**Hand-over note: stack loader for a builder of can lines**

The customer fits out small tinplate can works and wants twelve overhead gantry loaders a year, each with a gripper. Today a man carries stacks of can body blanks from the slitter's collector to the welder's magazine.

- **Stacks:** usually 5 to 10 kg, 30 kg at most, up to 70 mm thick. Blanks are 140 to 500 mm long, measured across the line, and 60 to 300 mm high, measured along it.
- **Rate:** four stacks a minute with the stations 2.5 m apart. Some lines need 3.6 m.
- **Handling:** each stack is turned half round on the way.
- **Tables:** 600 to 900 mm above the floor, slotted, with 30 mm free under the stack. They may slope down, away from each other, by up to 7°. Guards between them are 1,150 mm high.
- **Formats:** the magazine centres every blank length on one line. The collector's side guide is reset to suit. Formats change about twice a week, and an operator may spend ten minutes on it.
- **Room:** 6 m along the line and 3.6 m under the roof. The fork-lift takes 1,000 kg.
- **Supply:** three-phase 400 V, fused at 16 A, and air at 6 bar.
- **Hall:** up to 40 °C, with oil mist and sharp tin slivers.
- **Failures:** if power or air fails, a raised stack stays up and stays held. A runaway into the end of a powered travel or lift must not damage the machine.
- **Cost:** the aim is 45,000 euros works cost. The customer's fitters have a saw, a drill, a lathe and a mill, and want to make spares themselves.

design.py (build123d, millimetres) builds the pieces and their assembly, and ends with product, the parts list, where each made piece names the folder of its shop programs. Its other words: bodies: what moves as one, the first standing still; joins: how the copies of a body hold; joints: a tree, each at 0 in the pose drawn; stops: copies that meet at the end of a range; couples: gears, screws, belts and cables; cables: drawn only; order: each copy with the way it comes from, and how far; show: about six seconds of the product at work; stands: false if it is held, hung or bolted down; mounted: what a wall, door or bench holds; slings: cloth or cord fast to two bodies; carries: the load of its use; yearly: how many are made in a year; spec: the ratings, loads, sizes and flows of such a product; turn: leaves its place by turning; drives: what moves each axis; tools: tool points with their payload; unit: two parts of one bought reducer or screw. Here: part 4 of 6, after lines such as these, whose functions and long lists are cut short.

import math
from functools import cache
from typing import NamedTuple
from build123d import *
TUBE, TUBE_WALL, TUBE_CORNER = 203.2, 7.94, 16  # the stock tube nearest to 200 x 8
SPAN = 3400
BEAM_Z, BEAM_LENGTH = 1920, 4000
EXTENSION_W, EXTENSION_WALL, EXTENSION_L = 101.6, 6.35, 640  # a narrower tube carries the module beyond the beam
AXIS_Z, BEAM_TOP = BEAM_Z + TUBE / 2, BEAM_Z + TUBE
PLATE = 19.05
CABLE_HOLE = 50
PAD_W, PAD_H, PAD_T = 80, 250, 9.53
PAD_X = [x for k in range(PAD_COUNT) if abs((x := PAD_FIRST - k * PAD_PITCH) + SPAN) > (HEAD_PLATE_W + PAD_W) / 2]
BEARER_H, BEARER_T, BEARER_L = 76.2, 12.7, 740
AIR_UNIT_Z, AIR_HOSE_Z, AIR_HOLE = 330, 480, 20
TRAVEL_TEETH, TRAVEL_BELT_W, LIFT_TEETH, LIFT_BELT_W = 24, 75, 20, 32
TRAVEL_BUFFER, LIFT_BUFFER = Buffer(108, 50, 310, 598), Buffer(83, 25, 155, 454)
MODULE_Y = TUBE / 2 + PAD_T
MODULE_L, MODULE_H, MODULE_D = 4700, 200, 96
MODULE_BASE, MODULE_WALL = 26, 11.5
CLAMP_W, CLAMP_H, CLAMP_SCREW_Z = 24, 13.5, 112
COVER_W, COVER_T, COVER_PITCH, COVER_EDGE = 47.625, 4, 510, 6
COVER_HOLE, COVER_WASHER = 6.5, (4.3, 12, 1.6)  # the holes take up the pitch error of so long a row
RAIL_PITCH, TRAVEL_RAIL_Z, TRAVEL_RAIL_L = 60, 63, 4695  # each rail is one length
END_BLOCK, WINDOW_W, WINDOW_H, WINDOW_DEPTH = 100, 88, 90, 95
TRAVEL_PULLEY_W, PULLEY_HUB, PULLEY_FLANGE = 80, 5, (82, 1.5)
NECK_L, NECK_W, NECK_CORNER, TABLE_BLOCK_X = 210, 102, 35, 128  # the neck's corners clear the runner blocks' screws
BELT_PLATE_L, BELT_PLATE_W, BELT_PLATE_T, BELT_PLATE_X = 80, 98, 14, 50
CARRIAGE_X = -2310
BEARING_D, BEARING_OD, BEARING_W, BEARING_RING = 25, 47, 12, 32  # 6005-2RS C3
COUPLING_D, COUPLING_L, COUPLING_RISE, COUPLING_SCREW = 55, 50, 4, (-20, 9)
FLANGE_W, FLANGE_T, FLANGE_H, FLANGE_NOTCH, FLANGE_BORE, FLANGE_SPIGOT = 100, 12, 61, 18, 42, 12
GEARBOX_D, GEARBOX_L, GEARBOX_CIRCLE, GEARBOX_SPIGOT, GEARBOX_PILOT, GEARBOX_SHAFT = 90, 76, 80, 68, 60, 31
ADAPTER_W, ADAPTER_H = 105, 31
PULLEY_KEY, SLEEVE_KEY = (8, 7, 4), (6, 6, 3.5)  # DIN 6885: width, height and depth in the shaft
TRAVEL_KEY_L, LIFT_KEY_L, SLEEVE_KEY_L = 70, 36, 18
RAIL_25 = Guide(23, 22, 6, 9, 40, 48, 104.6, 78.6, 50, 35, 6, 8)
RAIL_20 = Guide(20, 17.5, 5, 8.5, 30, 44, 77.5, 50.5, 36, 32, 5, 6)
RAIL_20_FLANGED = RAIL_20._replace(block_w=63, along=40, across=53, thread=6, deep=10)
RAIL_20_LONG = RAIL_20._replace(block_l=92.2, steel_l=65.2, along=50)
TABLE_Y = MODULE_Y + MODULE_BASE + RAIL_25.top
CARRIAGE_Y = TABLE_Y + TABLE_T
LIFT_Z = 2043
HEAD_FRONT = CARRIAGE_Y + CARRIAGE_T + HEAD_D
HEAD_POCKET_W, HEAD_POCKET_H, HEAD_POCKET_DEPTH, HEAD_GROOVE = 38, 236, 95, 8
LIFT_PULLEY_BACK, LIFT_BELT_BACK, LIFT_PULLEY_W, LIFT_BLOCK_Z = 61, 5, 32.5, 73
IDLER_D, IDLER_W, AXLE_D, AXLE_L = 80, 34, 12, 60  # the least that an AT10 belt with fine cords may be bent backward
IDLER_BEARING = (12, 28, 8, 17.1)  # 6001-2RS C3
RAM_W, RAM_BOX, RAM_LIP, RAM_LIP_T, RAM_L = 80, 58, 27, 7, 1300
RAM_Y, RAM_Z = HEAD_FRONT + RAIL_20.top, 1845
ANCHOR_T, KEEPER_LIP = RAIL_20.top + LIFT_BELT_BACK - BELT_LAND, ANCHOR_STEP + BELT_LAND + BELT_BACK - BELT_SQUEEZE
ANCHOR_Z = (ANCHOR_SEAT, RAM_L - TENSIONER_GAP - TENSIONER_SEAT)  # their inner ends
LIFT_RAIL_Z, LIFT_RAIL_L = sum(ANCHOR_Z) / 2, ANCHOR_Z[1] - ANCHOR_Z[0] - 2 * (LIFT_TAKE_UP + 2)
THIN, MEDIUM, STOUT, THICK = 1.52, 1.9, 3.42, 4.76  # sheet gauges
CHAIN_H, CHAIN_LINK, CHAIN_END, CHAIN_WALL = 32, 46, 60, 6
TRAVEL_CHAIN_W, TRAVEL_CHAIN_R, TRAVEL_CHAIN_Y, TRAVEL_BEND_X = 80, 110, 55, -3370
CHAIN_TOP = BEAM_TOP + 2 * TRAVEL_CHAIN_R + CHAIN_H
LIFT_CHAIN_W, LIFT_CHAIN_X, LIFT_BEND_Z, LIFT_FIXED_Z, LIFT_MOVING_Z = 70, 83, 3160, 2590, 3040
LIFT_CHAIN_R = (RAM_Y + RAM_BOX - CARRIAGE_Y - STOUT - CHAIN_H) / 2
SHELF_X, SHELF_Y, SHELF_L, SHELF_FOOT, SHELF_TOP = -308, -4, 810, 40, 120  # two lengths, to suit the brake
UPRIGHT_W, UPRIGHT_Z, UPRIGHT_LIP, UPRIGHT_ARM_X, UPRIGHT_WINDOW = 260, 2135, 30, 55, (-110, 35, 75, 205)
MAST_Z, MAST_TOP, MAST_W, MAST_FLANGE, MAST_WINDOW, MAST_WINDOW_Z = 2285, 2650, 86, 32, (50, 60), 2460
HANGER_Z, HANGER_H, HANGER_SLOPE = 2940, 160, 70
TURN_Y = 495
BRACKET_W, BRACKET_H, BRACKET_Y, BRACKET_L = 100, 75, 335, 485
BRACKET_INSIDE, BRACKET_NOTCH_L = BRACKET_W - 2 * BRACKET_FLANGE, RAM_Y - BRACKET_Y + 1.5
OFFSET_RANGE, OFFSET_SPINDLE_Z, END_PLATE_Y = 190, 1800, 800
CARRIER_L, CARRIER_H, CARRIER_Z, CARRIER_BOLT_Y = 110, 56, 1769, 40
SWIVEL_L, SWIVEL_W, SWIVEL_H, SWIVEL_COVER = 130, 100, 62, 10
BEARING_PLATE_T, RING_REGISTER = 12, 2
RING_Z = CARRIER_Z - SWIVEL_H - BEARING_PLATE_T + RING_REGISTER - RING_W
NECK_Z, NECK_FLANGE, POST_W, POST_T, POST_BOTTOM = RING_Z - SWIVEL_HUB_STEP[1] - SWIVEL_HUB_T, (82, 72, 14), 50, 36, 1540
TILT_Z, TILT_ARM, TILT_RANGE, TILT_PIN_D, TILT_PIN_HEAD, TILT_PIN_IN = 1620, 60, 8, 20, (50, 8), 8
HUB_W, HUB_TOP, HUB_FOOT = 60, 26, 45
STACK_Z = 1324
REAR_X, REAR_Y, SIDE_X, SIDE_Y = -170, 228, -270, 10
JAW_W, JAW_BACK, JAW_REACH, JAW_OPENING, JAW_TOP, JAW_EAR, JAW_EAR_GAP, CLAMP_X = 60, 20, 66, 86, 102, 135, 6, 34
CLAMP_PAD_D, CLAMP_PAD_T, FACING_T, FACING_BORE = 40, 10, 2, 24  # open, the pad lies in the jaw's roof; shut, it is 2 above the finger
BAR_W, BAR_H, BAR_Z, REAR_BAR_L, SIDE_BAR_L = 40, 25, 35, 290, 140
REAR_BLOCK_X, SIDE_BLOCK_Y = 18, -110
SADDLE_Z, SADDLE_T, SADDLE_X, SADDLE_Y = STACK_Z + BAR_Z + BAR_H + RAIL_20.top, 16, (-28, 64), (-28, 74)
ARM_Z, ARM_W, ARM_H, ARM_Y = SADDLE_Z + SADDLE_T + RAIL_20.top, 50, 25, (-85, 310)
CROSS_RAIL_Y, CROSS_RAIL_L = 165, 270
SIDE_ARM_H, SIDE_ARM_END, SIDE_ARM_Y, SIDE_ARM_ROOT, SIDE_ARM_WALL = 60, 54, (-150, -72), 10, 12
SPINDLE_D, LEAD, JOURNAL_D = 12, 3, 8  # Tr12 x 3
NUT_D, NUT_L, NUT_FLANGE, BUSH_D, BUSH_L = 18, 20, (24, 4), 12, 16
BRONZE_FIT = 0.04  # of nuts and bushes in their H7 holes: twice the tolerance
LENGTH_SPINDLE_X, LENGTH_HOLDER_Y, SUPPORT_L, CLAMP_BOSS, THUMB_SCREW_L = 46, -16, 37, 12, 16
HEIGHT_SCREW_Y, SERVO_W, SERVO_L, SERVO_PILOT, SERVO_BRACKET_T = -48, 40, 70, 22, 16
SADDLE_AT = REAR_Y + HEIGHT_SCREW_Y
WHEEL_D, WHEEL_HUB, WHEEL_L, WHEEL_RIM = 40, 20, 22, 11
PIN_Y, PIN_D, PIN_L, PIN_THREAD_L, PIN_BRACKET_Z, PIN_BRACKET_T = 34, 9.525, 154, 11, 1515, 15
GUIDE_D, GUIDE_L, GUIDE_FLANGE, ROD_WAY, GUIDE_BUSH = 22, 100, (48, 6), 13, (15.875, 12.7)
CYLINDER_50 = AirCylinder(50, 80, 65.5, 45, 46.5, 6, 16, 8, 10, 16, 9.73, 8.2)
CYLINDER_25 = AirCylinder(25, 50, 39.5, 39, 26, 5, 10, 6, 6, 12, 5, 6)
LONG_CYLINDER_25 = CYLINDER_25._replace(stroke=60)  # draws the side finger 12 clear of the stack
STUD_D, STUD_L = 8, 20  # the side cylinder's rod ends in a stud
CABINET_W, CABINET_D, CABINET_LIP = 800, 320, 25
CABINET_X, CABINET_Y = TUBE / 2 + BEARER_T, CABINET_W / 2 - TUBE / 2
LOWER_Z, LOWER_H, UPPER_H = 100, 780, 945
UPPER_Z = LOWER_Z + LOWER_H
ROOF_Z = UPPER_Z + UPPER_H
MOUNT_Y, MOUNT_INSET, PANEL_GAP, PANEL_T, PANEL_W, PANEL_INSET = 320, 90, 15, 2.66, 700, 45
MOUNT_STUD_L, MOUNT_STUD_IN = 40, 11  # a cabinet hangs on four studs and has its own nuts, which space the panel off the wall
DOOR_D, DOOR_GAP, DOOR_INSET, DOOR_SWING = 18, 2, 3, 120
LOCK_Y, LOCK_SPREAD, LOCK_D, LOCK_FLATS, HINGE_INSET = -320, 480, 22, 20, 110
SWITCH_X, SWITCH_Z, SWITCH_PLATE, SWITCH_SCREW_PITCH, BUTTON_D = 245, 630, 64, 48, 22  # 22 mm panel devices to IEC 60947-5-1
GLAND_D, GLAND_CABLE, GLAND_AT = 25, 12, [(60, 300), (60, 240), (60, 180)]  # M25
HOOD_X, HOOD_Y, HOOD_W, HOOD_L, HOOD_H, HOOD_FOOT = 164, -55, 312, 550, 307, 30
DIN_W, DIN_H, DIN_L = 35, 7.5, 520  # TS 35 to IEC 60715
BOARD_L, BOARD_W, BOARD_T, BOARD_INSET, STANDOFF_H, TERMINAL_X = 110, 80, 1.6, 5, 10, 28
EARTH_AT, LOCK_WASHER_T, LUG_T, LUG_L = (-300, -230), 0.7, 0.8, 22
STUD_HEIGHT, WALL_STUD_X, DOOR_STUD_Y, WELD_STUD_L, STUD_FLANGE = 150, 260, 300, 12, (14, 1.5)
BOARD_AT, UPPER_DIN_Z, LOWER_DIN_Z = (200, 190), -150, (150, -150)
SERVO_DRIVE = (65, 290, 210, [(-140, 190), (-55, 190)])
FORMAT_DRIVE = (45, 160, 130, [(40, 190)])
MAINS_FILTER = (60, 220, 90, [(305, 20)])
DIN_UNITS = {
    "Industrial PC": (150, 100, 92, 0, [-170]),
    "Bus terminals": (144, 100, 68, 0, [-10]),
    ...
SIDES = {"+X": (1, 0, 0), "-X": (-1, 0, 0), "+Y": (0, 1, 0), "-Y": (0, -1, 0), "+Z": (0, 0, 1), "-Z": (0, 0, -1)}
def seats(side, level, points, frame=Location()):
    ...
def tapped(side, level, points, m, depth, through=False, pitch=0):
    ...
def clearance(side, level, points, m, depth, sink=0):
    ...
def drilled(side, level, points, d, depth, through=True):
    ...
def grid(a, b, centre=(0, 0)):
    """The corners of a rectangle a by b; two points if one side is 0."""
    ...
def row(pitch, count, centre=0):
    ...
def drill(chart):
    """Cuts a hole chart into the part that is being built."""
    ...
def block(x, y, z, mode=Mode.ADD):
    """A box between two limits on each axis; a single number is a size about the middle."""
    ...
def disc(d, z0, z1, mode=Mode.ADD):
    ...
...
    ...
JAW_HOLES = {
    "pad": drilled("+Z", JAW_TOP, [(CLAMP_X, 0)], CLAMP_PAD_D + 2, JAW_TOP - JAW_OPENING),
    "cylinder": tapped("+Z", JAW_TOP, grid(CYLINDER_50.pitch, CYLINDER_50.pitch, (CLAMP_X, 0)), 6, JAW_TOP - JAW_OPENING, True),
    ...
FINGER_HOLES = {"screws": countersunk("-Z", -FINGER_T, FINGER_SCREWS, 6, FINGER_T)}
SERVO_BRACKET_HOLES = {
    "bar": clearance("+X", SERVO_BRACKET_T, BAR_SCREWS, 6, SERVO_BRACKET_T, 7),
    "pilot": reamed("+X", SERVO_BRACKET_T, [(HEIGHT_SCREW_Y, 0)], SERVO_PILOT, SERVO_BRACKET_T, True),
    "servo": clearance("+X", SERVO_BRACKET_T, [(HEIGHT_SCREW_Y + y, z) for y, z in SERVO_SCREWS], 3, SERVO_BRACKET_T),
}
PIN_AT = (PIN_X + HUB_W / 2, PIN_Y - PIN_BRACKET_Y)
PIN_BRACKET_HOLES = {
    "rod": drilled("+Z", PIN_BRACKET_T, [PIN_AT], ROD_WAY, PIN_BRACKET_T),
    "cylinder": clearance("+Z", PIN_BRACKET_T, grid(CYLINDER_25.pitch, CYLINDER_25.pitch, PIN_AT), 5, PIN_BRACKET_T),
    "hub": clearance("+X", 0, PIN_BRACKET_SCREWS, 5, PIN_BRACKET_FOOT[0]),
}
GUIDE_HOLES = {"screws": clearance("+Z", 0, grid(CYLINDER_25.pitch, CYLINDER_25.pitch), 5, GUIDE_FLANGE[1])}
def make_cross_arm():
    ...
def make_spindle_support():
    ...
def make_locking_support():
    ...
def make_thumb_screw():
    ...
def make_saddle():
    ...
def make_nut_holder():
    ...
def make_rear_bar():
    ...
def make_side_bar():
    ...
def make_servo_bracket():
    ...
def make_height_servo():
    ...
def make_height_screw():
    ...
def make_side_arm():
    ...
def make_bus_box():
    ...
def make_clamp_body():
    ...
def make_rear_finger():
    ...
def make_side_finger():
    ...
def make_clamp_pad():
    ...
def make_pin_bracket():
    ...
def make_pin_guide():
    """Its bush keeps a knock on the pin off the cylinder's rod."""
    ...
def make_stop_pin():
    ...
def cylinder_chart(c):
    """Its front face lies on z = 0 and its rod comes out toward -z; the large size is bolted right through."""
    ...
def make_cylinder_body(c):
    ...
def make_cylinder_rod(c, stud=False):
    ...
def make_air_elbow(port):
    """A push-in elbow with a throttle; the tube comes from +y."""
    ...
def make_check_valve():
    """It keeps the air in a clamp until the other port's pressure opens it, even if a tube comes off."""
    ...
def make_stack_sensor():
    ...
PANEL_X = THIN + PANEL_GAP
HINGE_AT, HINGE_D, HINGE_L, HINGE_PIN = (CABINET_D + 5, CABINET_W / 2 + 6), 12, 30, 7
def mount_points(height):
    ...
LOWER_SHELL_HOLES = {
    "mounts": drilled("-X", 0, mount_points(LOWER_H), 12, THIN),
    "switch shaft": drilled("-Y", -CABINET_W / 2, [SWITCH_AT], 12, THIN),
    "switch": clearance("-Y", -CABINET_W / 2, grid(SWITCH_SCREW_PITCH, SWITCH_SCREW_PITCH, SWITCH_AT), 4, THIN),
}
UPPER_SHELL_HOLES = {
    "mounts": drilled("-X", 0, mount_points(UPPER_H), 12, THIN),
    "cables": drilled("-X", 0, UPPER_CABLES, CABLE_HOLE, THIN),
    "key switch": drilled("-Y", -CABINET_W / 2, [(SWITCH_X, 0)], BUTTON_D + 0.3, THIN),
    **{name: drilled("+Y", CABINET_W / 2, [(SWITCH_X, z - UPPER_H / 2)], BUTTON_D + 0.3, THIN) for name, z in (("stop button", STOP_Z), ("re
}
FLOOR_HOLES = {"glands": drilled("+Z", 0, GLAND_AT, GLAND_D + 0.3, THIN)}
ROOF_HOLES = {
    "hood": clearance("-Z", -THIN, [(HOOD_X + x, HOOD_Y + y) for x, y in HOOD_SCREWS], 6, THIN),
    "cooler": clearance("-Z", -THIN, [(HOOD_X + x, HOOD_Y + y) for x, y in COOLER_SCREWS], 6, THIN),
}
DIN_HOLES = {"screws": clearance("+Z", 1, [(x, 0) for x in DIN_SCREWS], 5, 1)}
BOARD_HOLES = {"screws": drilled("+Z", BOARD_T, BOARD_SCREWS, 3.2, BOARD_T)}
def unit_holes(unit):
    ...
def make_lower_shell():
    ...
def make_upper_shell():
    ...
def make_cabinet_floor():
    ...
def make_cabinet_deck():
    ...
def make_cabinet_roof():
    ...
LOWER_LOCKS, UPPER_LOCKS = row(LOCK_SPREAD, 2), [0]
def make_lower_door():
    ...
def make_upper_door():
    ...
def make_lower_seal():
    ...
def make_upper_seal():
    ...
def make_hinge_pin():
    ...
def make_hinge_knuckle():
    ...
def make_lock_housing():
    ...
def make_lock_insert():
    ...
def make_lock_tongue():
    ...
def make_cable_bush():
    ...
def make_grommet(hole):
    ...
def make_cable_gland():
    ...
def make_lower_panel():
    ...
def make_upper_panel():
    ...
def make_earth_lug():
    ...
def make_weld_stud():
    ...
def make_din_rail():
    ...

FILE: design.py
@cache
def make_din_unit(name):
    width, height, depth = DIN_UNITS[name][:3]
    with BuildPart() as unit:
        block(width, height, (4, 0.7 * depth))
        block(width, 0.6 * height, (4, depth))
        block(width, DIN_W + 0.1, (DIN_H - 1.05, DIN_H), Mode.SUBTRACT)  # the sprung foot grips the rail's flanges
        block(width, DIN_W - 3, (0, DIN_H), Mode.SUBTRACT)
        with Locations(*[(x, y, 0.7 * depth) for x in row(15, width // 15) for y in row(0.8 * height, 2)]):  # terminals
            disc(5, -6, 0, Mode.SUBTRACT)
    return unit.part


def panel_unit(unit):
    width, height, depth = unit[:3]
    with BuildPart() as case:
        block(width, height + 40, (0, 3))
        block(width, height, (0, depth))
        with Locations(*[(0, y, depth) for y in row(height / 4, 3)]):  # plugs for supply, motor and encoder
            block(width / 3, height / 6, (0, 14))
        drill(unit_holes(unit))
    return case.part


@cache
def make_servo_drive():
    return panel_unit(SERVO_DRIVE)


def make_format_drive():
    return panel_unit(FORMAT_DRIVE)


def make_mains_filter():
    return panel_unit(MAINS_FILTER)


def make_valve_board():
    with BuildPart() as board:
        with BuildSketch():
            Rectangle(BOARD_L, BOARD_W)
        extrude(amount=BOARD_T)
        drill(BOARD_HOLES)
    return board.part


SWITCH_SCREWS = grid(SWITCH_SCREW_PITCH, SWITCH_SCREW_PITCH)
SWITCH_PLATE_HOLES = {"screws": clearance("+Z", 6, SWITCH_SCREWS, 4, 6, 4), "shaft": drilled("+Z", 6, [(0, 0)], 10.1, 6)}
SWITCH_BODY_HOLES = {"screws": tapped("+Z", -THIN, SWITCH_SCREWS, 4, 12), "shaft": drilled("+Z", -THIN, [(0, 0)], 10.1, 24, False)}


def make_switch_plate():
    with BuildPart() as plate:
        with BuildSketch():
            RectangleRounded(SWITCH_PLATE, SWITCH_PLATE, 3)
        extrude(amount=6)
        drill(SWITCH_PLATE_HOLES)
    return plate.part


def make_switch_body():
    with BuildPart() as body:
        block(58, 58, (-50, -THIN))
        drill(SWITCH_BODY_HOLES)
    return body.part


def make_switch_knob():
    with BuildPart() as knob:
        disc(10, -24, 6)
        disc(42, 6, 14)
        with BuildSketch(Plane.XY.offset(6)):
            SlotOverall(50, 12)
        extrude(amount=26)
    return knob.part


@cache
def make_button_body(key):
    with BuildPart() as body:
        disc(BUTTON_D, -16, 0)
        disc(30, 0, 9)
        if key:
            disc(19, 9, 12)
            block(2, 9, (6, 12), Mode.SUBTRACT)
        else:
            disc(60, 0, 1)  # the yellow ground
            disc(14.1, -14, 9, Mode.SUBTRACT)
    return body.part


def make_stop_head():
    with BuildPart() as head:
        disc(40, 14, 33)
        fillet(head.edges().group_by(Axis.Z)[-1], 8)
        disc(14, -8, 14)
    return head.part


def make_reset_button():
    with BuildPart() as button:
        disc(BUTTON_D, -16, 0)
        disc(30, 0, 9)
        disc(24, 8, 9, Mode.SUBTRACT)  # its flush lens
    return button.part


def make_panel_radio():
    with BuildPart() as radio:
        disc(60, 0, 36)
        fillet(radio.edges().group_by(Axis.Z)[-1], 12)
        disc(BUTTON_D, -16, 0)
    return radio.part


@cache
def make_contact_block():
    with BuildPart() as contacts:
        disc(29, -10, -THIN)
        block(30, 40, (-47, -10))
        disc(BUTTON_D, -17, 0, Mode.SUBTRACT)
    return contacts.part


AIR_UNIT_HOLES = {"screws": clearance("+Z", 3, AIR_UNIT_SCREWS, 6, 3)}

def make_air_unit():
    """Shut-off valve, filter regulator with gauge and pressure switch, on their bracket; y is up."""
    with BuildPart() as unit:
        block(130, 30, (0, 3))
        block(88, 42, (0, 50))
        with Locations(Location((-20, 0, 28), (-90, 0, 0))):
            disc(36, -110, 0)
            disc(30, 0, 62)
        with Locations((-20, 0, 50)):
            disc(40, 0, 16)
        with Locations(Location((24, 0, 28), (-90, 0, 0))):
            disc(14, -36, 36)
        drill(AIR_UNIT_HOLES)
    return unit.part


# ================================================================ where the pieces stand
def facing(origin, x_dir, z_dir):
    return Plane(origin, x_dir=SIDES[x_dir], z_dir=SIDES[z_dir]).location


def shifted(places, z):
    return [at * Pos(0, 0, z) for at in places]


COLUMNS = [Pos(0, 0, 0), Pos(-SPAN, 0, 0)]
HEAD_PLATES = shifted(COLUMNS, BEAM_Z - 2 * PLATE)
BEAM = Pos(0, 0, AXIS_Z)
BEAM_END = BEAM * Pos(TUBE / 2 - BEAM_LENGTH, 0, 0)
BEAM_PADS = sum(x > BEAM_END.position.X for x in PAD_X)
CLAMPS = [Location((x, MODULE_Y, AXIS_Z), (0, turn, 0)) * Pos(0, 0, CLAMP_SCREW_Z) for turn in (0, 180) for x in PAD_X]
MODULE = Pos(-MODULE_L / 2, MODULE_Y, AXIS_Z)
TRAVEL_RAILS = [MODULE * facing((0, MODULE_BASE, z), "+X", "+Y") for z in row(2 * TRAVEL_RAIL_Z, 2)]
COVERS = [MODULE * Rot(0, turn, 0) * Pos(0, MODULE_D, (MODULE_H - COVER_W) / 2) for turn in (0, 180)]
END_BLOCKS = [MODULE * Pos(0, END_BLOCK / 2, 0) * Rot(0, 0, turn) * Pos((MODULE_L + END_BLOCK) / 2, 0, 0) for turn in (0, 180)]
TABLE = Pos(CARRIAGE_X, TABLE_Y, AXIS_Z)
CARRIAGE = Pos(CARRIAGE_X, CARRIAGE_Y, AXIS_Z)
HEAD = Pos(CARRIAGE_X, HEAD_FRONT, LIFT_Z)
LIFT_AXIS = HEAD * facing((0, -LIFT_PULLEY_BACK, 0), "-Y", "-X")
SHAFTS = [(END_BLOCKS[0], TRAVEL_SHAFT), (LIFT_AXIS, LIFT_SHAFT)]
BEARINGS = [at * Pos(0, 0, z) for at, (width, face, _) in SHAFTS for z in (-width / 2 - PULLEY_HUB - BEARING_W, face - FLANGE_SPIGOT - BEARING_W - 0.2)]
BEARINGS += [END_BLOCKS[1] * Pos(0, 0, z) for z in (-TRAVEL_PULLEY_W / 2, TRAVEL_PULLEY_W / 2 - BEARING_W)]
AXLE_SPACER_T = (WINDOW_H - TRAVEL_PULLEY_W) / 2
KEYS = [[at * Pos(d / 2 - key[2], 0, z) for key, d, z, _ in shaft_keyways(shaft)] for at, shaft in SHAFTS]
FLANGES = [at * Pos(0, 0, shaft.face) for at, shaft in SHAFTS]
GEARBOXES = shifted(FLANGES, FLANGE_H)
ADAPTERS = [GEARBOXES[0] * Pos(0, 0, GEARBOX_L), GEARBOXES[1] * ANGLE_INPUT * Rot(0, 0, 180)]
MOTORS = shifted(ADAPTERS, ADAPTER_H)
IDLER_AXES = [HEAD * at for at in seats("+X", -IDLER_W / 2, IDLERS)]
SHIM_T = (HEAD_POCKET_W - IDLER_W) / 2
RAM = Pos(CARRIAGE_X, RAM_Y, RAM_Z)
LIFT_RAIL = RAM * facing((0, 0, LIFT_RAIL_Z), "+Z", "-Y")
ANCHORS = [RAM * Location((0, 0, z), (0, turn, 0)) for z, turn in zip(ANCHOR_Z, (180, 0))]
KEEPERS = [at * Pos(0, -ANCHOR_SIDE - KEEPER_LIP, 0) for at in ANCHORS]
LOCK_SCREWS = ANCHOR_HOLES["ram"]._replace(points=TENSIONER_SCREWS).seats(ANCHORS[1])
ANCHOR_DOWELS = RAM_HOLES["dowel"].at(DOWEL_IN_RAM, RAM) + [at for chart, frame in zip((ANCHOR_HOLES, TENSIONER_HOLES), ANCHORS) for at in chart["keeper dowel"].at(TONGUE_SIDE, frame)]
RAM_CAP = RAM * Pos(0, 0, RAM_L)
CLIPS = RAM_HOLES["clips"].at(0, RAM)
SHELVES = [Pos(x, SHELF_Y, BEAM_TOP) for x in SHELF_AT]
UPRIGHT = Pos(CARRIAGE_X, CARRIAGE_Y, UPRIGHT_Z)
MAST = Pos(CARRIAGE_X + LIFT_CHAIN_X, CARRIAGE_Y, MAST_Z)
HANGER = Pos(CARRIAGE_X, RAM_Y + RAM_BOX, HANGER_Z)
TRAVEL_BEND = Pos(TRAVEL_BEND_X, TRAVEL_CHAIN_Y, (BEAM_TOP + CHAIN_TOP) / 2)
LIFT_BEND = facing((CARRIAGE_X + LIFT_CHAIN_X, RAM_Y + RAM_BOX - CHAIN_H / 2 - LIFT_CHAIN_R, LIFT_BEND_Z), "-Z", "+Y")
TOWER = Pos(0, 0, BEAM_TOP)
CHAIN_FOOT, *CHAIN_ENDS = [(end, frame) for chain, frame in ((TRAVEL_CHAIN, TRAVEL_BEND), (LIFT_CHAIN, LIFT_BEND)) for end in chain_screws(*chain)]
NYLON_NUTS = shifted([at for holes, frame in ((UPRIGHT_HOLES["mast"], UPRIGHT), *CHAIN_ENDS) for at in holes.exits(frame)], STOUT)

BRACKET = Pos(CARRIAGE_X, BRACKET_Y, RAM_Z)
VALVES = BRACKET * facing((-BRACKET_INSIDE / 2, *VALVE_AT), "+Y", "+X")
OFFSET_SPINDLE = facing((CARRIAGE_X, END_PLATE_Y, OFFSET_SPINDLE_Z), "-Z", "+Y")
GRIPPER = Pos(CARRIAGE_X, TURN_Y, 0)
CARRIER, RING, NECK, HUB, ARM, SIDE_ARM = [GRIPPER * Pos(0, 0, z) for z in (CARRIER_Z, RING_Z, NECK_Z, TILT_Z, ARM_Z, SADDLE_Z)]
BEARING_PLATE = CARRIER * Pos(0, 0, -SWIVEL_H - BEARING_PLATE_T)
INDEX_CYLINDER = INDEX_BLOCK_HOLES["cylinder"].at(0, BEARING_PLATE)[0]
CARRIER_BOLTS = [at for side in ("+X", "-X") for at in CARRIER_HOLES[side].at((CARRIER_W - BRACKET_W) / 2, CARRIER)]
TILT_BOLT = HUB * facing((0, POST_T, -TILT_ARM), "+X", "+Y")
CROSS_RAIL = ARM * facing((0, CROSS_RAIL_Y, 0), "+Y", "-Z")
SUPPORTS = [ARM * Pos(ARM_W / 2, y, ARM_H / 2) for y in SUPPORT_Y]
LENGTH_SPINDLE = ARM * facing((LENGTH_SPINDLE_X, ARM_Y[1] - BUSH_L, ARM_H / 2), "+X", "+Y")
SADDLE = GRIPPER * Pos(0, SADDLE_AT, SADDLE_Z)
HOLDERS = [SADDLE * Pos(LENGTH_SPINDLE_X, LENGTH_HOLDER_Y, SADDLE_T), SADDLE * facing((0, 0, 0), "+Y", "-Z")]
NUTS = CARRIER_HOLES["nut"].at(0, CARRIER) + [at for holder in HOLDERS for at in HOLDER_HOLES["nut"].at(0, holder)]
WHEELS = shifted([OFFSET_SPINDLE, LENGTH_SPINDLE * Pos(0, 0, CLAMP_BOSS)], BUSH_L + 0.1)
THUMB_SCREW = LENGTH_SPINDLE * facing((JOURNAL_D / 2 - 0.015 + THUMB_SCREW_L, 0, BUSH_L + CLAMP_BOSS / 2), "+Y", "+X")
JAWS = [GRIPPER * Location((REAR_X, REAR_Y, STACK_Z), 180), GRIPPER * Location((SIDE_X, SIDE_Y, STACK_Z), 90)]
BARS = [at * Pos(-JAW_BACK, 0, BAR_Z + BAR_H / 2) for at in JAWS]
BAR_RAILS = [at * Pos(-length / 2, 0, BAR_H / 2) for at, length in zip(BARS, (REAR_BAR_L, SIDE_BAR_L))]
GRIPPER_BLOCKS = [ARM * facing((0, SADDLE_AT, 0), "+Y", "-Z"), SIDE_ARM * Location((SIDE_X, SIDE_BLOCK_Y, -RAIL_20.top), 90)]
REAR_BLOCK = SADDLE * Pos(REAR_BLOCK_X, -HEIGHT_SCREW_Y, -RAIL_20.top)
SERVO_BRACKET = BARS[0] * Pos(-REAR_BAR_L, 0, 0) * Rot(0, 0, 180)
SERVO = SERVO_BRACKET * facing((SERVO_BRACKET_T, HEIGHT_SCREW_Y, 0), "+Y", "+X")
BUS_BOX = SIDE_ARM * Pos(*BUS_BOX_AT, SIDE_ARM_H)
PIN_BRACKET = GRIPPER * Pos(-HUB_W / 2, PIN_BRACKET_Y, PIN_BRACKET_Z)
CLAMP_CYLINDERS = [at * Pos(CLAMP_X, 0, JAW_TOP) for at in JAWS]
SIDE_CYLINDER = SIDE_ARM * facing((PUSH_AT[0], SIDE_ARM_Y[1] - SIDE_ARM_WALL, PUSH_AT[1]), "-X", "-Y")
PIN_CYLINDER = PIN_BRACKET * Pos(*PIN_AT, PIN_BRACKET_T)
PIN_GUIDE = PIN_BRACKET * Pos(*PIN_AT, 0)
CLAMP_PADS = shifted(CLAMP_CYLINDERS, -CYLINDER_50.shoulder - CLAMP_PAD_T)
CLAMP_PORTS = [[at * Rot(0, 0, turn) for at in cylinder_chart(CYLINDER_50)["air"].at(0, frame)] for frame, turn in zip(CLAMP_CYLINDERS, (-90, 90))]
LARGE_ELBOWS = [at * Rot(0, 0, -90) for at in SWIVEL_HOLES["air"].at(0, CARRIER)] + [ports[0] for ports in CLAMP_PORTS]
CHECK_VALVES = [ports[1] for ports in CLAMP_PORTS]
SMALL_ELBOWS = [at * Rot(0, 0, turn) for frame, size, turn in ((SIDE_CYLINDER, LONG_CYLINDER_25, 90), (PIN_CYLINDER, CYLINDER_25, -90)) for at in cylinder_chart(size)["air"].at(0, frame)]
SENSORS = [at for jaw in JAWS for at in JAW_HOLES["sensor"].at(0, jaw)]

HEIGHTS = (LOWER_H, UPPER_H)
CABINETS = [Pos(CABINET_X, CABINET_Y, z + h / 2) for z, h in zip((LOWER_Z, UPPER_Z), HEIGHTS)]
FLOOR, DECK, ROOF = [Pos(CABINET_X, CABINET_Y, z) for z in (LOWER_Z, UPPER_Z, ROOF_Z)]
FLOOR *= Rot(180, 0, 0)
BEARERS = [at * Pos(-BEARER_T, 0, z) for at, h in zip(CABINETS, HEIGHTS) for z in row(h - 2 * MOUNT_INSET, 2)]
PANELS = [at * Pos(PANEL_X, 0, 0) for at in CABINETS]
MOUNTS = [at for frame, h in zip(CABINETS, HEIGHTS) for at in seats("+X", THIN, mount_points(h), frame)]
DOORS = [at * Pos(CABINET_D + DOOR_GAP + DOOR_D, 0, 0) for at in CABINETS]
HINGES = [at * Pos(*HINGE_AT, z) for at, h in zip(CABINETS, HEIGHTS) for z in row(h - 2 * HINGE_INSET, 2)]
LOCKS = [at for frame, locks in zip(DOORS, (LOWER_LOCKS, UPPER_LOCKS)) for at in seats("+X", 0, [(LOCK_Y, z) for z in locks], frame)]
GLANDS = FLOOR_HOLES["glands"].at(0, FLOOR)
HOOD = ROOF * Pos(HOOD_X, HOOD_Y, 0)
MAIN_SWITCH = LOWER_SHELL_HOLES["switch shaft"].at(0, CABINETS[0])[0]
KEY_SWITCH, STOP_BUTTON, RESET_BUTTON, RADIO = [UPPER_SHELL_HOLES[name].at(0, CABINETS[1])[0] for name in ("key switch", "stop button", "reset button", "radio")]
DIN_RAILS = seats("+X", PANEL_T, [(0, UPPER_DIN_Z)], PANELS[1]) + seats("+X", PANEL_T, [(0, z) for z in LOWER_DIN_Z], PANELS[0])
SERVO_DRIVES, FORMAT_DRIVES, FILTERS = [seats("+X", PANEL_T, unit[3], PANELS[k]) for unit, k in ((SERVO_DRIVE, 1), (FORMAT_DRIVE, 1), (MAINS_FILTER, 0))]
BOARD = seats("+X", PANEL_T + STANDOFF_H, [BOARD_AT], PANELS[1])[0]
WELD_STUDS = [at for frame, door, h in zip(CABINETS, DOORS, HEIGHTS) for z in [STUD_HEIGHT - h / 2]
              for at in (frame * facing((WALL_STUD_X, CABINET_W / 2 - THIN, z), "-X", "-Y"), door * facing((-THIN, DOOR_STUD_Y, z), "+Y", "-X"))]
EARTH_POINTS = [at for frame in PANELS for at in seats("+X", PANEL_T, [EARTH_AT], frame)] + shifted(WELD_STUDS, STUD_FLANGE[1])
EARTH_LUGS = shifted(EARTH_POINTS, LOCK_WASHER_T)
AIR_UNIT = facing((0, TUBE / 2, AIR_UNIT_Z), "-X", "+Y")


def on_rail(name):
    return [DIN_RAILS[DIN_UNITS[name][3]] * Pos(x, 0, 0) for x in DIN_UNITS[name][4]]


def heads(holes, *frames):
    return [at for frame in frames for at in holes.seats(frame)]


def tails(holes, *frames):
    return [at for frame in frames for at in holes.exits(frame)]


def rail_screws(guide, length, *frames):
    return heads(rail_chart(guide, length)["screws"], *frames)


CAP_SCREW, SUNK_SCREW, BUTTON_SCREW, BOLT, SET_SCREW = "ISO4762", "ISO10642", "ISO7380", "ISO4017", "ISO4026"
# Every screw: standard, thread, length and seats.
SCREWS = {
    "Joint screw": (CAP_SCREW, 16, 35, tails(HEAD_PLATE_HOLES["screws"], *HEAD_PLATES)),
    "Module screw": (CAP_SCREW, 8, 25, heads(CLAMP_HOLES["screws"], *CLAMPS)),
    "Travel rail screw": (CAP_SCREW, 6, 25, rail_screws(RAIL_25, TRAVEL_RAIL_L, *TRAVEL_RAILS)),
    "Wear strip screw with thread lock": (SET_SCREW, 4, 12, heads(PROFILE_HOLES["wear strip"], MODULE)),
    "Cover screw": (BUTTON_SCREW, 4, 12, shifted(heads(COVER_HOLES["screws"], *COVERS), COVER_WASHER[2])),
    "End block screw": (CAP_SCREW, 6, 120, heads(BLOCK_FIXING["screws"], *END_BLOCKS)),
    "Travel tension screw with thread lock": (CAP_SCREW, 8, 55, heads(TENSION_BLOCK_HOLES["tension"], END_BLOCKS[1])),
    "Table screw": (CAP_SCREW, 6, 30, heads(TABLE_HOLES["blocks"], TABLE)),
    "Belt plate screw": (CAP_SCREW, 6, 20, heads(TABLE_HOLES["belt plate"], TABLE)),
    "Flange screw": (CAP_SCREW, 6, 25, tails(FLANGE_HOLES["screws"], *FLANGES)),
    "Gearbox screw": (CAP_SCREW, 6, 65, heads(FLANGE_HOLES["gearbox"], *FLANGES)),
    "Adapter screw": (CAP_SCREW, 6, 30, heads(ADAPTER_HOLES["gearbox"], *ADAPTERS)),
    "Motor screw": (CAP_SCREW, 8, 25, heads(MOTOR_HOLES["screws"], *MOTORS)),
    "Carriage screw": (CAP_SCREW, 8, 20, heads(CARRIAGE_HOLES["table"], CARRIAGE)),
    "Head screw": (CAP_SCREW, 8, 25, heads(CARRIAGE_HOLES["head"], CARRIAGE)),
    "Lift block screw": (CAP_SCREW, 6, 70, heads(HEAD_HOLES["blocks"], HEAD)),
    "Lift rail screw": (CAP_SCREW, 5, 20, rail_screws(RAIL_20, LIFT_RAIL_L, LIFT_RAIL)),
    "Anchor screw": (CAP_SCREW, 6, 25, heads(ANCHOR_HOLES["ram"], ANCHORS[0]) + LOCK_SCREWS),
    "Keeper screw with thread lock": (CAP_SCREW, 5, 50, [at for chart, frame in zip(KEEPER_HOLES, KEEPERS) for at in heads(chart["screws"], frame)]),
    "Lift tension screw with thread lock": (CAP_SCREW, 6, 20, heads(RAM_CAP_HOLES["tension"], RAM_CAP)),
    "Ram screw with thread lock": (CAP_SCREW, 8, 25, heads(RAM_CAP_HOLES["screws"], RAM_CAP)),
    "Bracket screw": (CAP_SCREW, 8, 35, tails(BRACKET_HOLES["ram"], BRACKET)),
    "Clip screw": (CAP_SCREW, 5, 10, shifted(CLIPS, 1.7)),
    "Shelf screw": (CAP_SCREW, 6, 10, heads(SHELF_HOLES[0]["screws"], *SHELVES)),
    "Upright screw with thread lock": (CAP_SCREW, 6, 16, heads(UPRIGHT_HOLES["carriage"], UPRIGHT)),
    "Mast screw": (CAP_SCREW, 6, 16, heads(UPRIGHT_HOLES["mast"], UPRIGHT)),
    "Hanger screw with thread lock": (CAP_SCREW, 6, 16, heads(HANGER_HOLES["ram"], HANGER)),
    "Chain foot screw": (CAP_SCREW, 6, 12, heads(*CHAIN_FOOT)),
    "Chain screw": (CAP_SCREW, 6, 20, [at for end in CHAIN_ENDS for at in heads(*end)]),
    "Tower screw": (CAP_SCREW, 5, 16, heads(TOWER_HOLES["screws"], TOWER)),
    "Valve screw with thread lock": (CAP_SCREW, 4, 20, heads(BRACKET_HOLES["valves"], BRACKET)),
    "End plate screw with thread lock": (CAP_SCREW, 6, 25, heads(BRACKET_HOLES["end plate +X"], BRACKET) + heads(BRACKET_HOLES["end plate -X"], BRACKET)),
    "Carrier bolt": (BOLT, 10, 30, shifted(CARRIER_BOLTS, 2)),
    "Swivel screw": (CAP_SCREW, 8, 60, heads(CARRIER_HOLES["swivel"], CARRIER)),
    "Bearing plate screw": (CAP_SCREW, 8, 25, heads(BEARING_PLATE_HOLES["screws"], BEARING_PLATE)),
    "Index block screw": (CAP_SCREW, 8, 45, heads(INDEX_BLOCK_HOLES["screws"], BEARING_PLATE)),
    "Outer ring screw": (CAP_SCREW, 4, 20, heads(OUTER_RING_HOLES["screws"], RING)),
    "Inner ring screw": (CAP_SCREW, 4, 16, heads(SWIVEL_HUB_HOLES["ring"], NECK)),
    "Neck screw": (CAP_SCREW, 8, 25, tails(NECK_HOLES["screws"], NECK)),
    "Tilt pin screw": (CAP_SCREW, 8, 45, heads(NECK_HOLES["pin screw"], NECK)),
    "Tilt bolt": (CAP_SCREW, 10, 70, shifted([TILT_BOLT], 2)),
    "Arm screw": (CAP_SCREW, 8, 30, heads(ARM_HOLES["hub"], ARM) + heads(ARM_HOLES["side arm"], ARM)),
    "Support screw": (CAP_SCREW, 5, 60, heads(ARM_HOLES["supports"], ARM)),
    "Cross rail screw": (CAP_SCREW, 5, 20, rail_screws(RAIL_20, CROSS_RAIL_L, CROSS_RAIL)),
    "Rear rail screw": (CAP_SCREW, 5, 20, rail_screws(RAIL_20, REAR_BAR_L, BAR_RAILS[0])),
    "Side rail screw": (CAP_SCREW, 5, 20, rail_screws(RAIL_20, SIDE_BAR_L, BAR_RAILS[1])),

    "Saddle screw": (CAP_SCREW, 5, 16, heads(SADDLE_HOLES["upper block"], SADDLE) + heads(SADDLE_HOLES["lower block"], SADDLE)),
    "Holder screw": (CAP_SCREW, 5, 20, heads(SADDLE_HOLES["length holder"], SADDLE) + heads(SADDLE_HOLES["height holder"], SADDLE)),
    "Side block screw": (CAP_SCREW, 5, 16, heads(SIDE_ARM_HOLES["block"], SIDE_ARM)),
    "Side cylinder screw": (CAP_SCREW, 5, 16, heads(SIDE_ARM_HOLES["cylinder"], SIDE_ARM)),
    "Bus box screw": (CAP_SCREW, 4, 16, heads(BUS_BOX_HOLES["screws"], BUS_BOX)),
    "Bar screw": (CAP_SCREW, 6, 25, heads(JAW_HOLES["bar"], *JAWS)),
    "Clamp cylinder screw": (CAP_SCREW, 6, 140, heads(cylinder_chart(CYLINDER_50)["screws"], *CLAMP_CYLINDERS)),
    "Pad screw with thread lock": (SUNK_SCREW, 10, 25, [at * Rot(180, 0, 0) for at in CLAMP_PADS]),
    "Finger screw with thread lock": (SUNK_SCREW, 6, 20, heads(FINGER_HOLES["screws"], *JAWS)),
    "Servo bracket screw": (CAP_SCREW, 6, 20, heads(SERVO_BRACKET_HOLES["bar"], SERVO_BRACKET)),
    "Servo screw": (CAP_SCREW, 3, 20, tails(SERVO_BRACKET_HOLES["servo"], SERVO_BRACKET)),
    "Pin bracket screw": (CAP_SCREW, 5, 20, tails(PIN_BRACKET_HOLES["hub"], PIN_BRACKET)),
    "Pin cylinder screw": (CAP_SCREW, 5, 30, tails(GUIDE_HOLES["screws"], PIN_GUIDE)),
    "Set screw with thread lock": (SET_SCREW, 5, 6, [at for wheel in WHEELS for at in WHEEL_HOLES["set screw"].at((WHEEL_HUB - JOURNAL_D) / 2 + 0.5 - 6, wheel)]),
    "Roof screw": (CAP_SCREW, 6, 10, heads(ROOF_HOLES["cooler"], ROOF) + heads(ROOF_HOLES["hood"], ROOF)),
    "Panel screw": (CAP_SCREW, 5, 8, [at for rails, units in ((DIN_RAILS[1:], [(MAINS_FILTER, FILTERS)]), (DIN_RAILS[:1], [(SERVO_DRIVE, SERVO_DRIVES), (FORMAT_DRIVE, FORMAT_DRIVES)]))
                                      for at in heads(DIN_HOLES["screws"], *rails) + [seat for unit, frames in units for seat in heads(unit_holes(unit)["screws"], *frames)]]),
    "Earth stud": (CAP_SCREW, 6, 10, shifted(EARTH_LUGS[:2], LUG_T)),
    "Board screw": (CAP_SCREW, 3, 16, heads(BOARD_HOLES["screws"], BOARD)),
    "Air unit screw": (CAP_SCREW, 6, 10, heads(AIR_UNIT_HOLES["screws"], AIR_UNIT)),
    "Switch screw": (CAP_SCREW, 4, 12, heads(SWITCH_PLATE_HOLES["screws"], MAIN_SWITCH)),
}
MAIN_BEARING = (BEARING_D, BEARING_OD, BEARING_W, BEARING_RING)
IDLER_BEARINGS = [at * Pos(0, 0, z) for at in IDLER_AXES for z in (0, IDLER_W - IDLER_BEARING[2])]


def screws(name):
    *size, places = SCREWS[name]
    return [at * make_screw(*size) for at in places]


if __name__ == "__main__":
    assembly = Compound(children=[
        *[at * make_foot_plate() for at in COLUMNS],  # Foot plate
        *[at * Pos(0, TUBE / 2, PLATE) * make_gusset() for at in COLUMNS],  # Gusset
        COLUMNS[0] * Pos(0, 0, PLATE) * make_drive_column(),  # Drive column-1
        COLUMNS[1] * Pos(0, 0, PLATE) * make_end_column(),  # End column-1
        *[at * make_head_plate() for at in HEAD_PLATES],  # Head plate
        *[at * make_cabinet_bearer() for at in BEARERS],  # Cabinet bearer
        BEAM * make_beam(),  # Beam-1
        BEAM_END * make_beam_cap(),  # Beam cap-1
        BEAM_END * Pos(-PAD_T, (TUBE - EXTENSION_W) / 2, 0) * make_beam_extension(),  # Beam extension-1
        *[at * make_beam_pad() for at in shifted(HEAD_PLATES, PLATE)],  # Beam pad
        *[at * make_grommet(CABLE_HOLE) for name in ("column cables", "chain cables") for at in BEAM_HOLES[name].at(0, BEAM)],  # Grommet
        COLUMN_HOLES["air hose"].at(0, Pos(0, 0, PLATE))[0] * make_grommet(AIR_HOLE),  # Hose grommet-1
        *[BEAM * Pos(x, TUBE / 2, 0) * make_module_pad() for x in PAD_X],  # Module pad
        *[at * Pos(x, y, 1) * make_dowel(12, 32) for at in HEAD_PLATES for x, y in JOINT_DOWELS],  # Joint dowel
        MODULE * make_travel_profile(),  # Travel profile-1
        MODULE * make_wear_strip(),  # Wear strip-1
        *[at * make_module_clamp() for at in CLAMPS],  # Module clamp
        *[at * make_rail(RAIL_25, TRAVEL_RAIL_L) for at in TRAVEL_RAILS],  # Travel rail
        *[at * make_cover_strip() for at in COVERS],  # Cover strip
        *[at * make_ring(*COVER_WASHER) for at in heads(COVER_HOLES["screws"], *COVERS)],  # Cover washer
        END_BLOCKS[0] * make_end_block(),  # End block-1
        END_BLOCKS[1] * make_tension_block(),  # Tension block-1
        *[at * make_buffer(TRAVEL_BUFFER) for end, chart in zip(END_BLOCKS, (END_BLOCK_HOLES, TENSION_BLOCK_HOLES)) for at in chart["buffers"].at(TRAVEL_BUFFER.reach - BUFFER_OUT, end)],  # Travel buffer
        END_BLOCKS[0] * make_travel_pulley(),  # Travel pulley-1
        END_BLOCKS[1] * make_return_pulley(),  # Return pulley-1
        MODULE * Pos(0, END_BLOCK / 2, -TRAVEL_BELT_W / 2) * make_travel_belt(),  # Travel belt-1
        END_BLOCKS[0] * make_travel_shaft(),  # Travel shaft-1
        END_BLOCKS[1] * make_return_axle(),  # Return axle-1
        *[END_BLOCKS[1] * Pos(0, 0, z) * make_ring(BEARING_D + 0.1, BEARING_RING, AXLE_SPACER_T) for z in (-WINDOW_H / 2, TRAVEL_PULLEY_W / 2)],  # Axle spacer
        *[at * make_inner_ring(*MAIN_BEARING) for at in BEARINGS],  # Bearing inner ring
        *[at * make_outer_ring(*MAIN_BEARING) for at in BEARINGS],  # Bearing outer ring
        END_BLOCKS[0] * Pos(0, 0, LOWER_BEARING_Z) * make_circlip(),  # Circlip-1
        KEYS[0][0] * make_key(PULLEY_KEY, TRAVEL_KEY_L),  # Travel pulley key-1
        KEYS[1][0] * make_key(PULLEY_KEY, LIFT_KEY_L),  # Lift pulley key-1
        *[keys[1] * make_key(SLEEVE_KEY, SLEEVE_KEY_L) for keys in KEYS],  # Sleeve key
        *[at * make_shaft_coupling() for at in shifted(FLANGES, COUPLING_RISE)],  # Shaft coupling
        *[at * make_gearbox_flange() for at in FLANGES],  # Gearbox flange
        *[at * make_motor_adapter() for at in ADAPTERS],  # Motor adapter
        GEARBOXES[0] * make_gearbox_housing(),  # Travel gearbox-1
        GEARBOXES[0] * make_gearbox_output(),  # Travel gearbox output-1
        ADAPTERS[0] * make_gearbox_input(),  # Travel gearbox input-1
        MOTORS[0] * make_motor_stator(),  # Travel motor-1
        MOTORS[0] * make_motor_rotor(),  # Travel rotor-1
        MOTORS[0] * make_travel_motor_plugs(),  # Travel motor plugs-1
        *[at * Pos(CARRIAGE_X + MODULE_L / 2 + x, 0, 0) * make_runner_block(RAIL_25) for at in TRAVEL_RAILS for x in row(2 * TABLE_BLOCK_X, 2)],  # Travel block
        TABLE * make_table(),  # Table-1
        *[TABLE * Pos(x, BELT_ROOF, 0) * make_belt_plate() for x in row(2 * BELT_PLATE_X, 2)],  # Belt plate
        CARRIAGE * make_carriage_plate(),  # Carriage plate-1
        *[at * make_dowel(8, 20) for at in TABLE_HOLES["dowels"].at(10, TABLE) + HEAD_HOLES["dowels"].at(10, HEAD)],  # Carriage dowel
        HEAD * make_lift_head(),  # Lift head-1
        HEAD_HOLES["drift"].at(0, HEAD)[0] * make_head_cap(),  # Head cap-1
        *[HEAD * facing((0, RAIL_20.top, z), "+Z", "-Y") * make_runner_block(RAIL_20_FLANGED) for z in row(2 * LIFT_BLOCK_Z, 2)],  # Lift block
        LIFT_AXIS * make_lift_pulley(),  # Lift pulley-1
        LIFT_AXIS * make_lift_shaft(),  # Lift shaft-1
        *[at * make_idler() for at in IDLER_AXES],  # Idler
        *[at * make_inner_ring(*IDLER_BEARING) for at in IDLER_BEARINGS],  # Idler inner ring
        *[at * make_outer_ring(*IDLER_BEARING) for at in IDLER_BEARINGS],  # Idler outer ring
        *[at * Pos(0, 0, z) * make_ring(12.1, 17, SHIM_T) for at in IDLER_AXES for z in (-SHIM_T, IDLER_W)],  # Idler shim
        *[at * make_idler_axle() for at in shifted(IDLER_AXES, -SHIM_T)],  # Idler axle
        GEARBOXES[1] * make_angle_gearbox_housing(),  # Lift gearbox-1
        GEARBOXES[1] * make_gearbox_output(),  # Lift gearbox output-1
        ADAPTERS[1] * make_angle_gearbox_input(),  # Lift gearbox input-1
        MOTORS[1] * make_motor_stator(),  # Lift motor-1
        MOTORS[1] * make_motor_rotor(),  # Lift rotor-1
        MOTORS[1] * make_lift_motor_plugs(),  # Lift motor plugs-1
        RAM * make_ram(),  # Ram-1
        LIFT_RAIL * make_rail(RAIL_20, LIFT_RAIL_L),  # Lift rail-1
        ANCHORS[0] * make_belt_anchor(),  # Belt anchor-1
        ANCHORS[1] * make_belt_tensioner(),  # Belt tensioner-1
        *[at * make_ring(*TENSIONER_WASHER) for at in shifted(LOCK_SCREWS, -TENSIONER_WASHER[2])],  # Tensioner washer
        KEEPERS[0] * make_belt_keeper(),  # Belt keeper-1
        KEEPERS[1] * make_tensioner_keeper(),  # Tensioner keeper-1
        *[at * make_dowel(8, ANCHOR_DOWEL_L) for at in ANCHOR_DOWELS],  # Anchor dowel
        *[chart["buffers"].at(LIFT_BUFFER.reach - LIFT_BUFFER.overrun, frame)[0] * make_buffer(LIFT_BUFFER) for chart, frame in zip(KEEPER_HOLES, KEEPERS)],  # Lift buffer
        HEAD * make_belt_loop(),  # Lift belt loop-1
        HEAD * make_belt_run(-1),  # Lower belt run-1
        HEAD * make_belt_run(1),  # Upper belt run-1
        RAM_CAP * make_ram_cap(),  # Ram cap-1
        *[at * make_conduit_clip() for at in CLIPS],  # Conduit clip
        SHELVES[0] * make_chain_shelf(),  # Chain shelf-1
        SHELVES[1] * make_entry_shelf(),  # Entry shelf-1
        UPRIGHT * make_chain_upright(),  # Chain upright-1
        MAST * make_chain_mast(),  # Chain mast-1
        HANGER * make_chain_hanger(),  # Chain hanger-1
        TRAVEL_BEND * make_travel_chain(),  # Travel chain-1
        LIFT_BEND * make_lift_chain(),  # Lift chain-1
        *[at * make_nylon_nut() for at in NYLON_NUTS],  # Nylon nut
        TOWER * make_tower_pole(),  # Tower pole-1
        TOWER * Pos(0, 0, TOWER_LAMP_Z) * make_tower_lamps(),  # Tower lamps-1
        BRACKET * make_slotted_bracket(),  # Slotted bracket-1
        VALVES * make_valve_terminal(),  # Swivel valve-1
        BRACKET * Pos(0, *END_PLATE_AT) * make_bracket_end_plate(),  # Bracket end plate-1
        *[at * make_ring(JOURNAL_D + 0.02, BUSH_D + BRONZE_FIT, BUSH_L) for at in (OFFSET_SPINDLE, LENGTH_SPINDLE * Pos(0, 0, SUPPORT_Y[0] - SUPPORT_Y[1]), LENGTH_SPINDLE)],  # Spindle bush
        OFFSET_SPINDLE * make_offset_spindle(),  # Offset spindle-1
        NUTS[0] * make_lead_nut(),  # Offset nut-1
        *[at * make_handwheel() for at in WHEELS],  # Handwheel
        CARRIER * make_swivel_carrier(),  # Swivel carrier-1
        *[at * make_ring(10.5, 20, 2) for at in (*CARRIER_BOLTS, TILT_BOLT)],  # Washer
        CARRIER * make_swivel_housing(),  # Swivel-1
        CARRIER * make_swivel_shaft(),  # Swivel shaft-1
        BEARING_PLATE * make_bearing_plate(),  # Bearing plate-1
        BEARING_PLATE * make_index_block(),  # Index block-1
        INDEX_CYLINDER * make_index_cylinder(),  # Index cylinder-1
        INDEX_CYLINDER * make_index_pin(),  # Index pin-1
        RING * make_swivel_outer_ring(),  # Swivel bearing outer ring-1
        RING * make_swivel_inner_ring(),  # Swivel bearing inner ring-1
        NECK * make_swivel_hub(),  # Swivel hub-1
        NECK * make_neck(),  # Neck-1
        HUB * facing((0, -TILT_PIN_IN, 0), "+X", "+Y") * make_tilt_pin(),  # Tilt pin-1
        HUB * make_tilt_hub(),  # Tilt hub-1
        ARM * make_cross_arm(),  # Cross arm-1
        CROSS_RAIL * make_rail(RAIL_20, CROSS_RAIL_L),  # Cross rail-1
        SUPPORTS[0] * make_spindle_support(),  # Spindle support-1
        SUPPORTS[1] * make_locking_support(),  # Locking support-1
        THUMB_SCREW * make_thumb_screw(),  # Thumb screw-1
        LENGTH_SPINDLE * make_length_spindle(),  # Length spindle-1
        NUTS[1] * make_lead_nut(),  # Length nut-1
        SADDLE * make_saddle(),  # Saddle-1
        *[at * make_runner_block(RAIL_20) for at in GRIPPER_BLOCKS],  # Gripper block
        REAR_BLOCK * make_runner_block(RAIL_20_LONG),  # Rear block-1
        *[at * make_nut_holder() for at in HOLDERS],  # Nut holder
        NUTS[2] * make_lead_nut(),  # Height nut-1
        BARS[0] * make_rear_bar(),  # Rear bar-1
        BAR_RAILS[0] * make_rail(RAIL_20, REAR_BAR_L),  # Rear rail-1
        SERVO_BRACKET * make_servo_bracket(),  # Servo bracket-1
        SERVO * make_height_servo(),  # Height servo-1
        SERVO * make_height_screw(),  # Height screw-1
        SIDE_ARM * make_side_arm(),  # Side arm-1
        BUS_BOX * make_bus_box(),  # Bus box-1
        BARS[1] * make_side_bar(),  # Side bar-1
        BAR_RAILS[1] * make_rail(RAIL_20, SIDE_BAR_L),  # Side rail-1
        SIDE_CYLINDER * make_cylinder_body(LONG_CYLINDER_25),  # Side cylinder-1
        SIDE_CYLINDER * Pos(0, 0, -LONG_CYLINDER_25.stroke) * make_cylinder_rod(LONG_CYLINDER_25, True),  # Side rod-1
        JAW_HOLES["push rod"].at(0, JAWS[1])[0] * make_nut(STUD_D, 13, 4),  # Lock nut-1
        *[at * make_clamp_body() for at in JAWS],  # Clamp body
        JAWS[0] * make_rear_finger(),  # Rear finger-1
        JAWS[1] * make_side_finger(),  # Side finger-1
        *[at * make_cylinder_body(CYLINDER_50) for at in CLAMP_CYLINDERS],  # Clamp cylinder
        *[at * make_cylinder_rod(CYLINDER_50) for at in CLAMP_CYLINDERS],  # Clamp rod
        *[at * make_clamp_pad() for at in CLAMP_PADS],  # Clamp pad
        *[at * make_ring(FACING_BORE, CLAMP_PAD_D - 2, FACING_T) for at in shifted(CLAMP_PADS, -FACING_T)],  # Pad facing
        *[at * make_stack_sensor() for at in SENSORS],  # Stack sensor
        *[at * make_nut(8, 13, 4) for at in SENSORS],  # Sensor nut
        PIN_BRACKET * make_pin_bracket(),  # Pin bracket-1
        PIN_GUIDE * make_pin_guide(),  # Pin guide-1
        PIN_GUIDE * Pos(0, 0, -GUIDE_L) * make_ring(PIN_D + 0.06, GUIDE_BUSH[0] + BRONZE_FIT, GUIDE_BUSH[1]),  # Guide bush-1
        PIN_CYLINDER * make_cylinder_body(CYLINDER_25),  # Pin cylinder-1
        PIN_CYLINDER * make_cylinder_rod(CYLINDER_25),  # Pin rod-1
        PIN_CYLINDER * Pos(0, 0, -CYLINDER_25.shoulder) * make_stop_pin(),  # Stop pin-1
        *[at * make_air_elbow(CYLINDER_50.port) for at in LARGE_ELBOWS],  # Large elbow
        *[at * make_check_valve() for at in CHECK_VALVES],  # Check valve
        *[at * make_air_elbow(CYLINDER_25.port) for at in SMALL_ELBOWS],  # Small elbow

        CABINETS[0] * make_lower_shell(),  # Lower shell-1
        CABINETS[1] * make_upper_shell(),  # Upper shell-1
        FLOOR * make_cabinet_floor(),  # Cabinet floor-1
        *[DECK * Rot(turn, 0, 0) * make_cabinet_deck() for turn in (0, 180)],  # Cabinet deck
        ROOF * make_cabinet_roof(),  # Cabinet roof-1
        DOORS[0] * make_lower_door(),  # Lower door-1
        DOORS[1] * make_upper_door(),  # Upper door-1
        DOORS[0] * make_lower_seal(),  # Lower seal-1
        DOORS[1] * make_upper_seal(),  # Upper seal-1
        *[at * make_hinge_pin() for at in HINGES],  # Hinge pin
        *[at * make_hinge_knuckle() for at in HINGES],  # Hinge knuckle
        *[at * make_lock_housing() for at in LOCKS],  # Lock housing
        *[at * make_nut(LOCK_D, 27, 5) for at in shifted(LOCKS, -THIN - 5)],  # Lock ring
        *[at * make_lock_insert() for at in LOCKS],  # Lock insert
        *[at * make_lock_tongue() for at in LOCKS],  # Lock tongue
        *[at * make_cable_bush() for at in UPPER_SHELL_HOLES["cables"].exits(CABINETS[1])],  # Cable bush
        *[at * make_cable_gland() for at in GLANDS],  # Cable gland
        *[at * make_nut(GLAND_D, 32, 6) for at in shifted(GLANDS, -THIN - 6)],  # Gland nut
        *[at * make_mount_stud() for at in shifted(MOUNTS, MOUNT_STUD_L - MOUNT_STUD_IN - THIN)],  # Cabinet stud
        *[at * make_nut(10, 16, PANEL_GAP) for at in MOUNTS],  # Cabinet nut
        *[at * make_nut(10, 16, 8.4) for at in shifted(MOUNTS, PANEL_GAP + PANEL_T)],  # Panel nut
        PANELS[0] * make_lower_panel(),  # Lower panel-1
        PANELS[1] * make_upper_panel(),  # Upper panel-1
        *[at * make_ring(6.4, 11, LOCK_WASHER_T) for at in EARTH_POINTS],  # Earth lock washer
        *[at * make_earth_lug() for at in EARTH_LUGS],  # Earth lug
        *[at * make_weld_stud() for at in WELD_STUDS],  # Weld stud
        *[at * make_nut(6, 10, 5.2) for at in shifted(EARTH_LUGS[2:], LUG_T)],  # Earth nut
        *[at * make_din_rail() for at in DIN_RAILS],  # DIN rail
        *[at * make_din_unit("Industrial PC") for at in on_rail("Industrial PC")],  # Industrial PC
        *[at * make_din_unit("Bus terminals") for at in on_rail("Bus terminals")],  # Bus terminals
        *[at * make_din_unit("Safety relay") for at in on_rail("Safety relay")],  # Safety relay
        *[at * make_din_unit("Circuit breaker") for at in on_rail("Circuit breaker")],  # Circuit breaker
        *[at * make_din_unit("Contactor") for at in on_rail("Contactor")],  # Contactor
        *[at * make_din_unit("Power supply") for at in on_rail("Power supply")],  # Power supply
        *[at * make_din_unit("Mains inlet") for at in on_rail("Mains inlet")],  # Mains inlet
        *[at * make_din_unit("Terminal row") for at in on_rail("Terminal row")],  # Terminal row
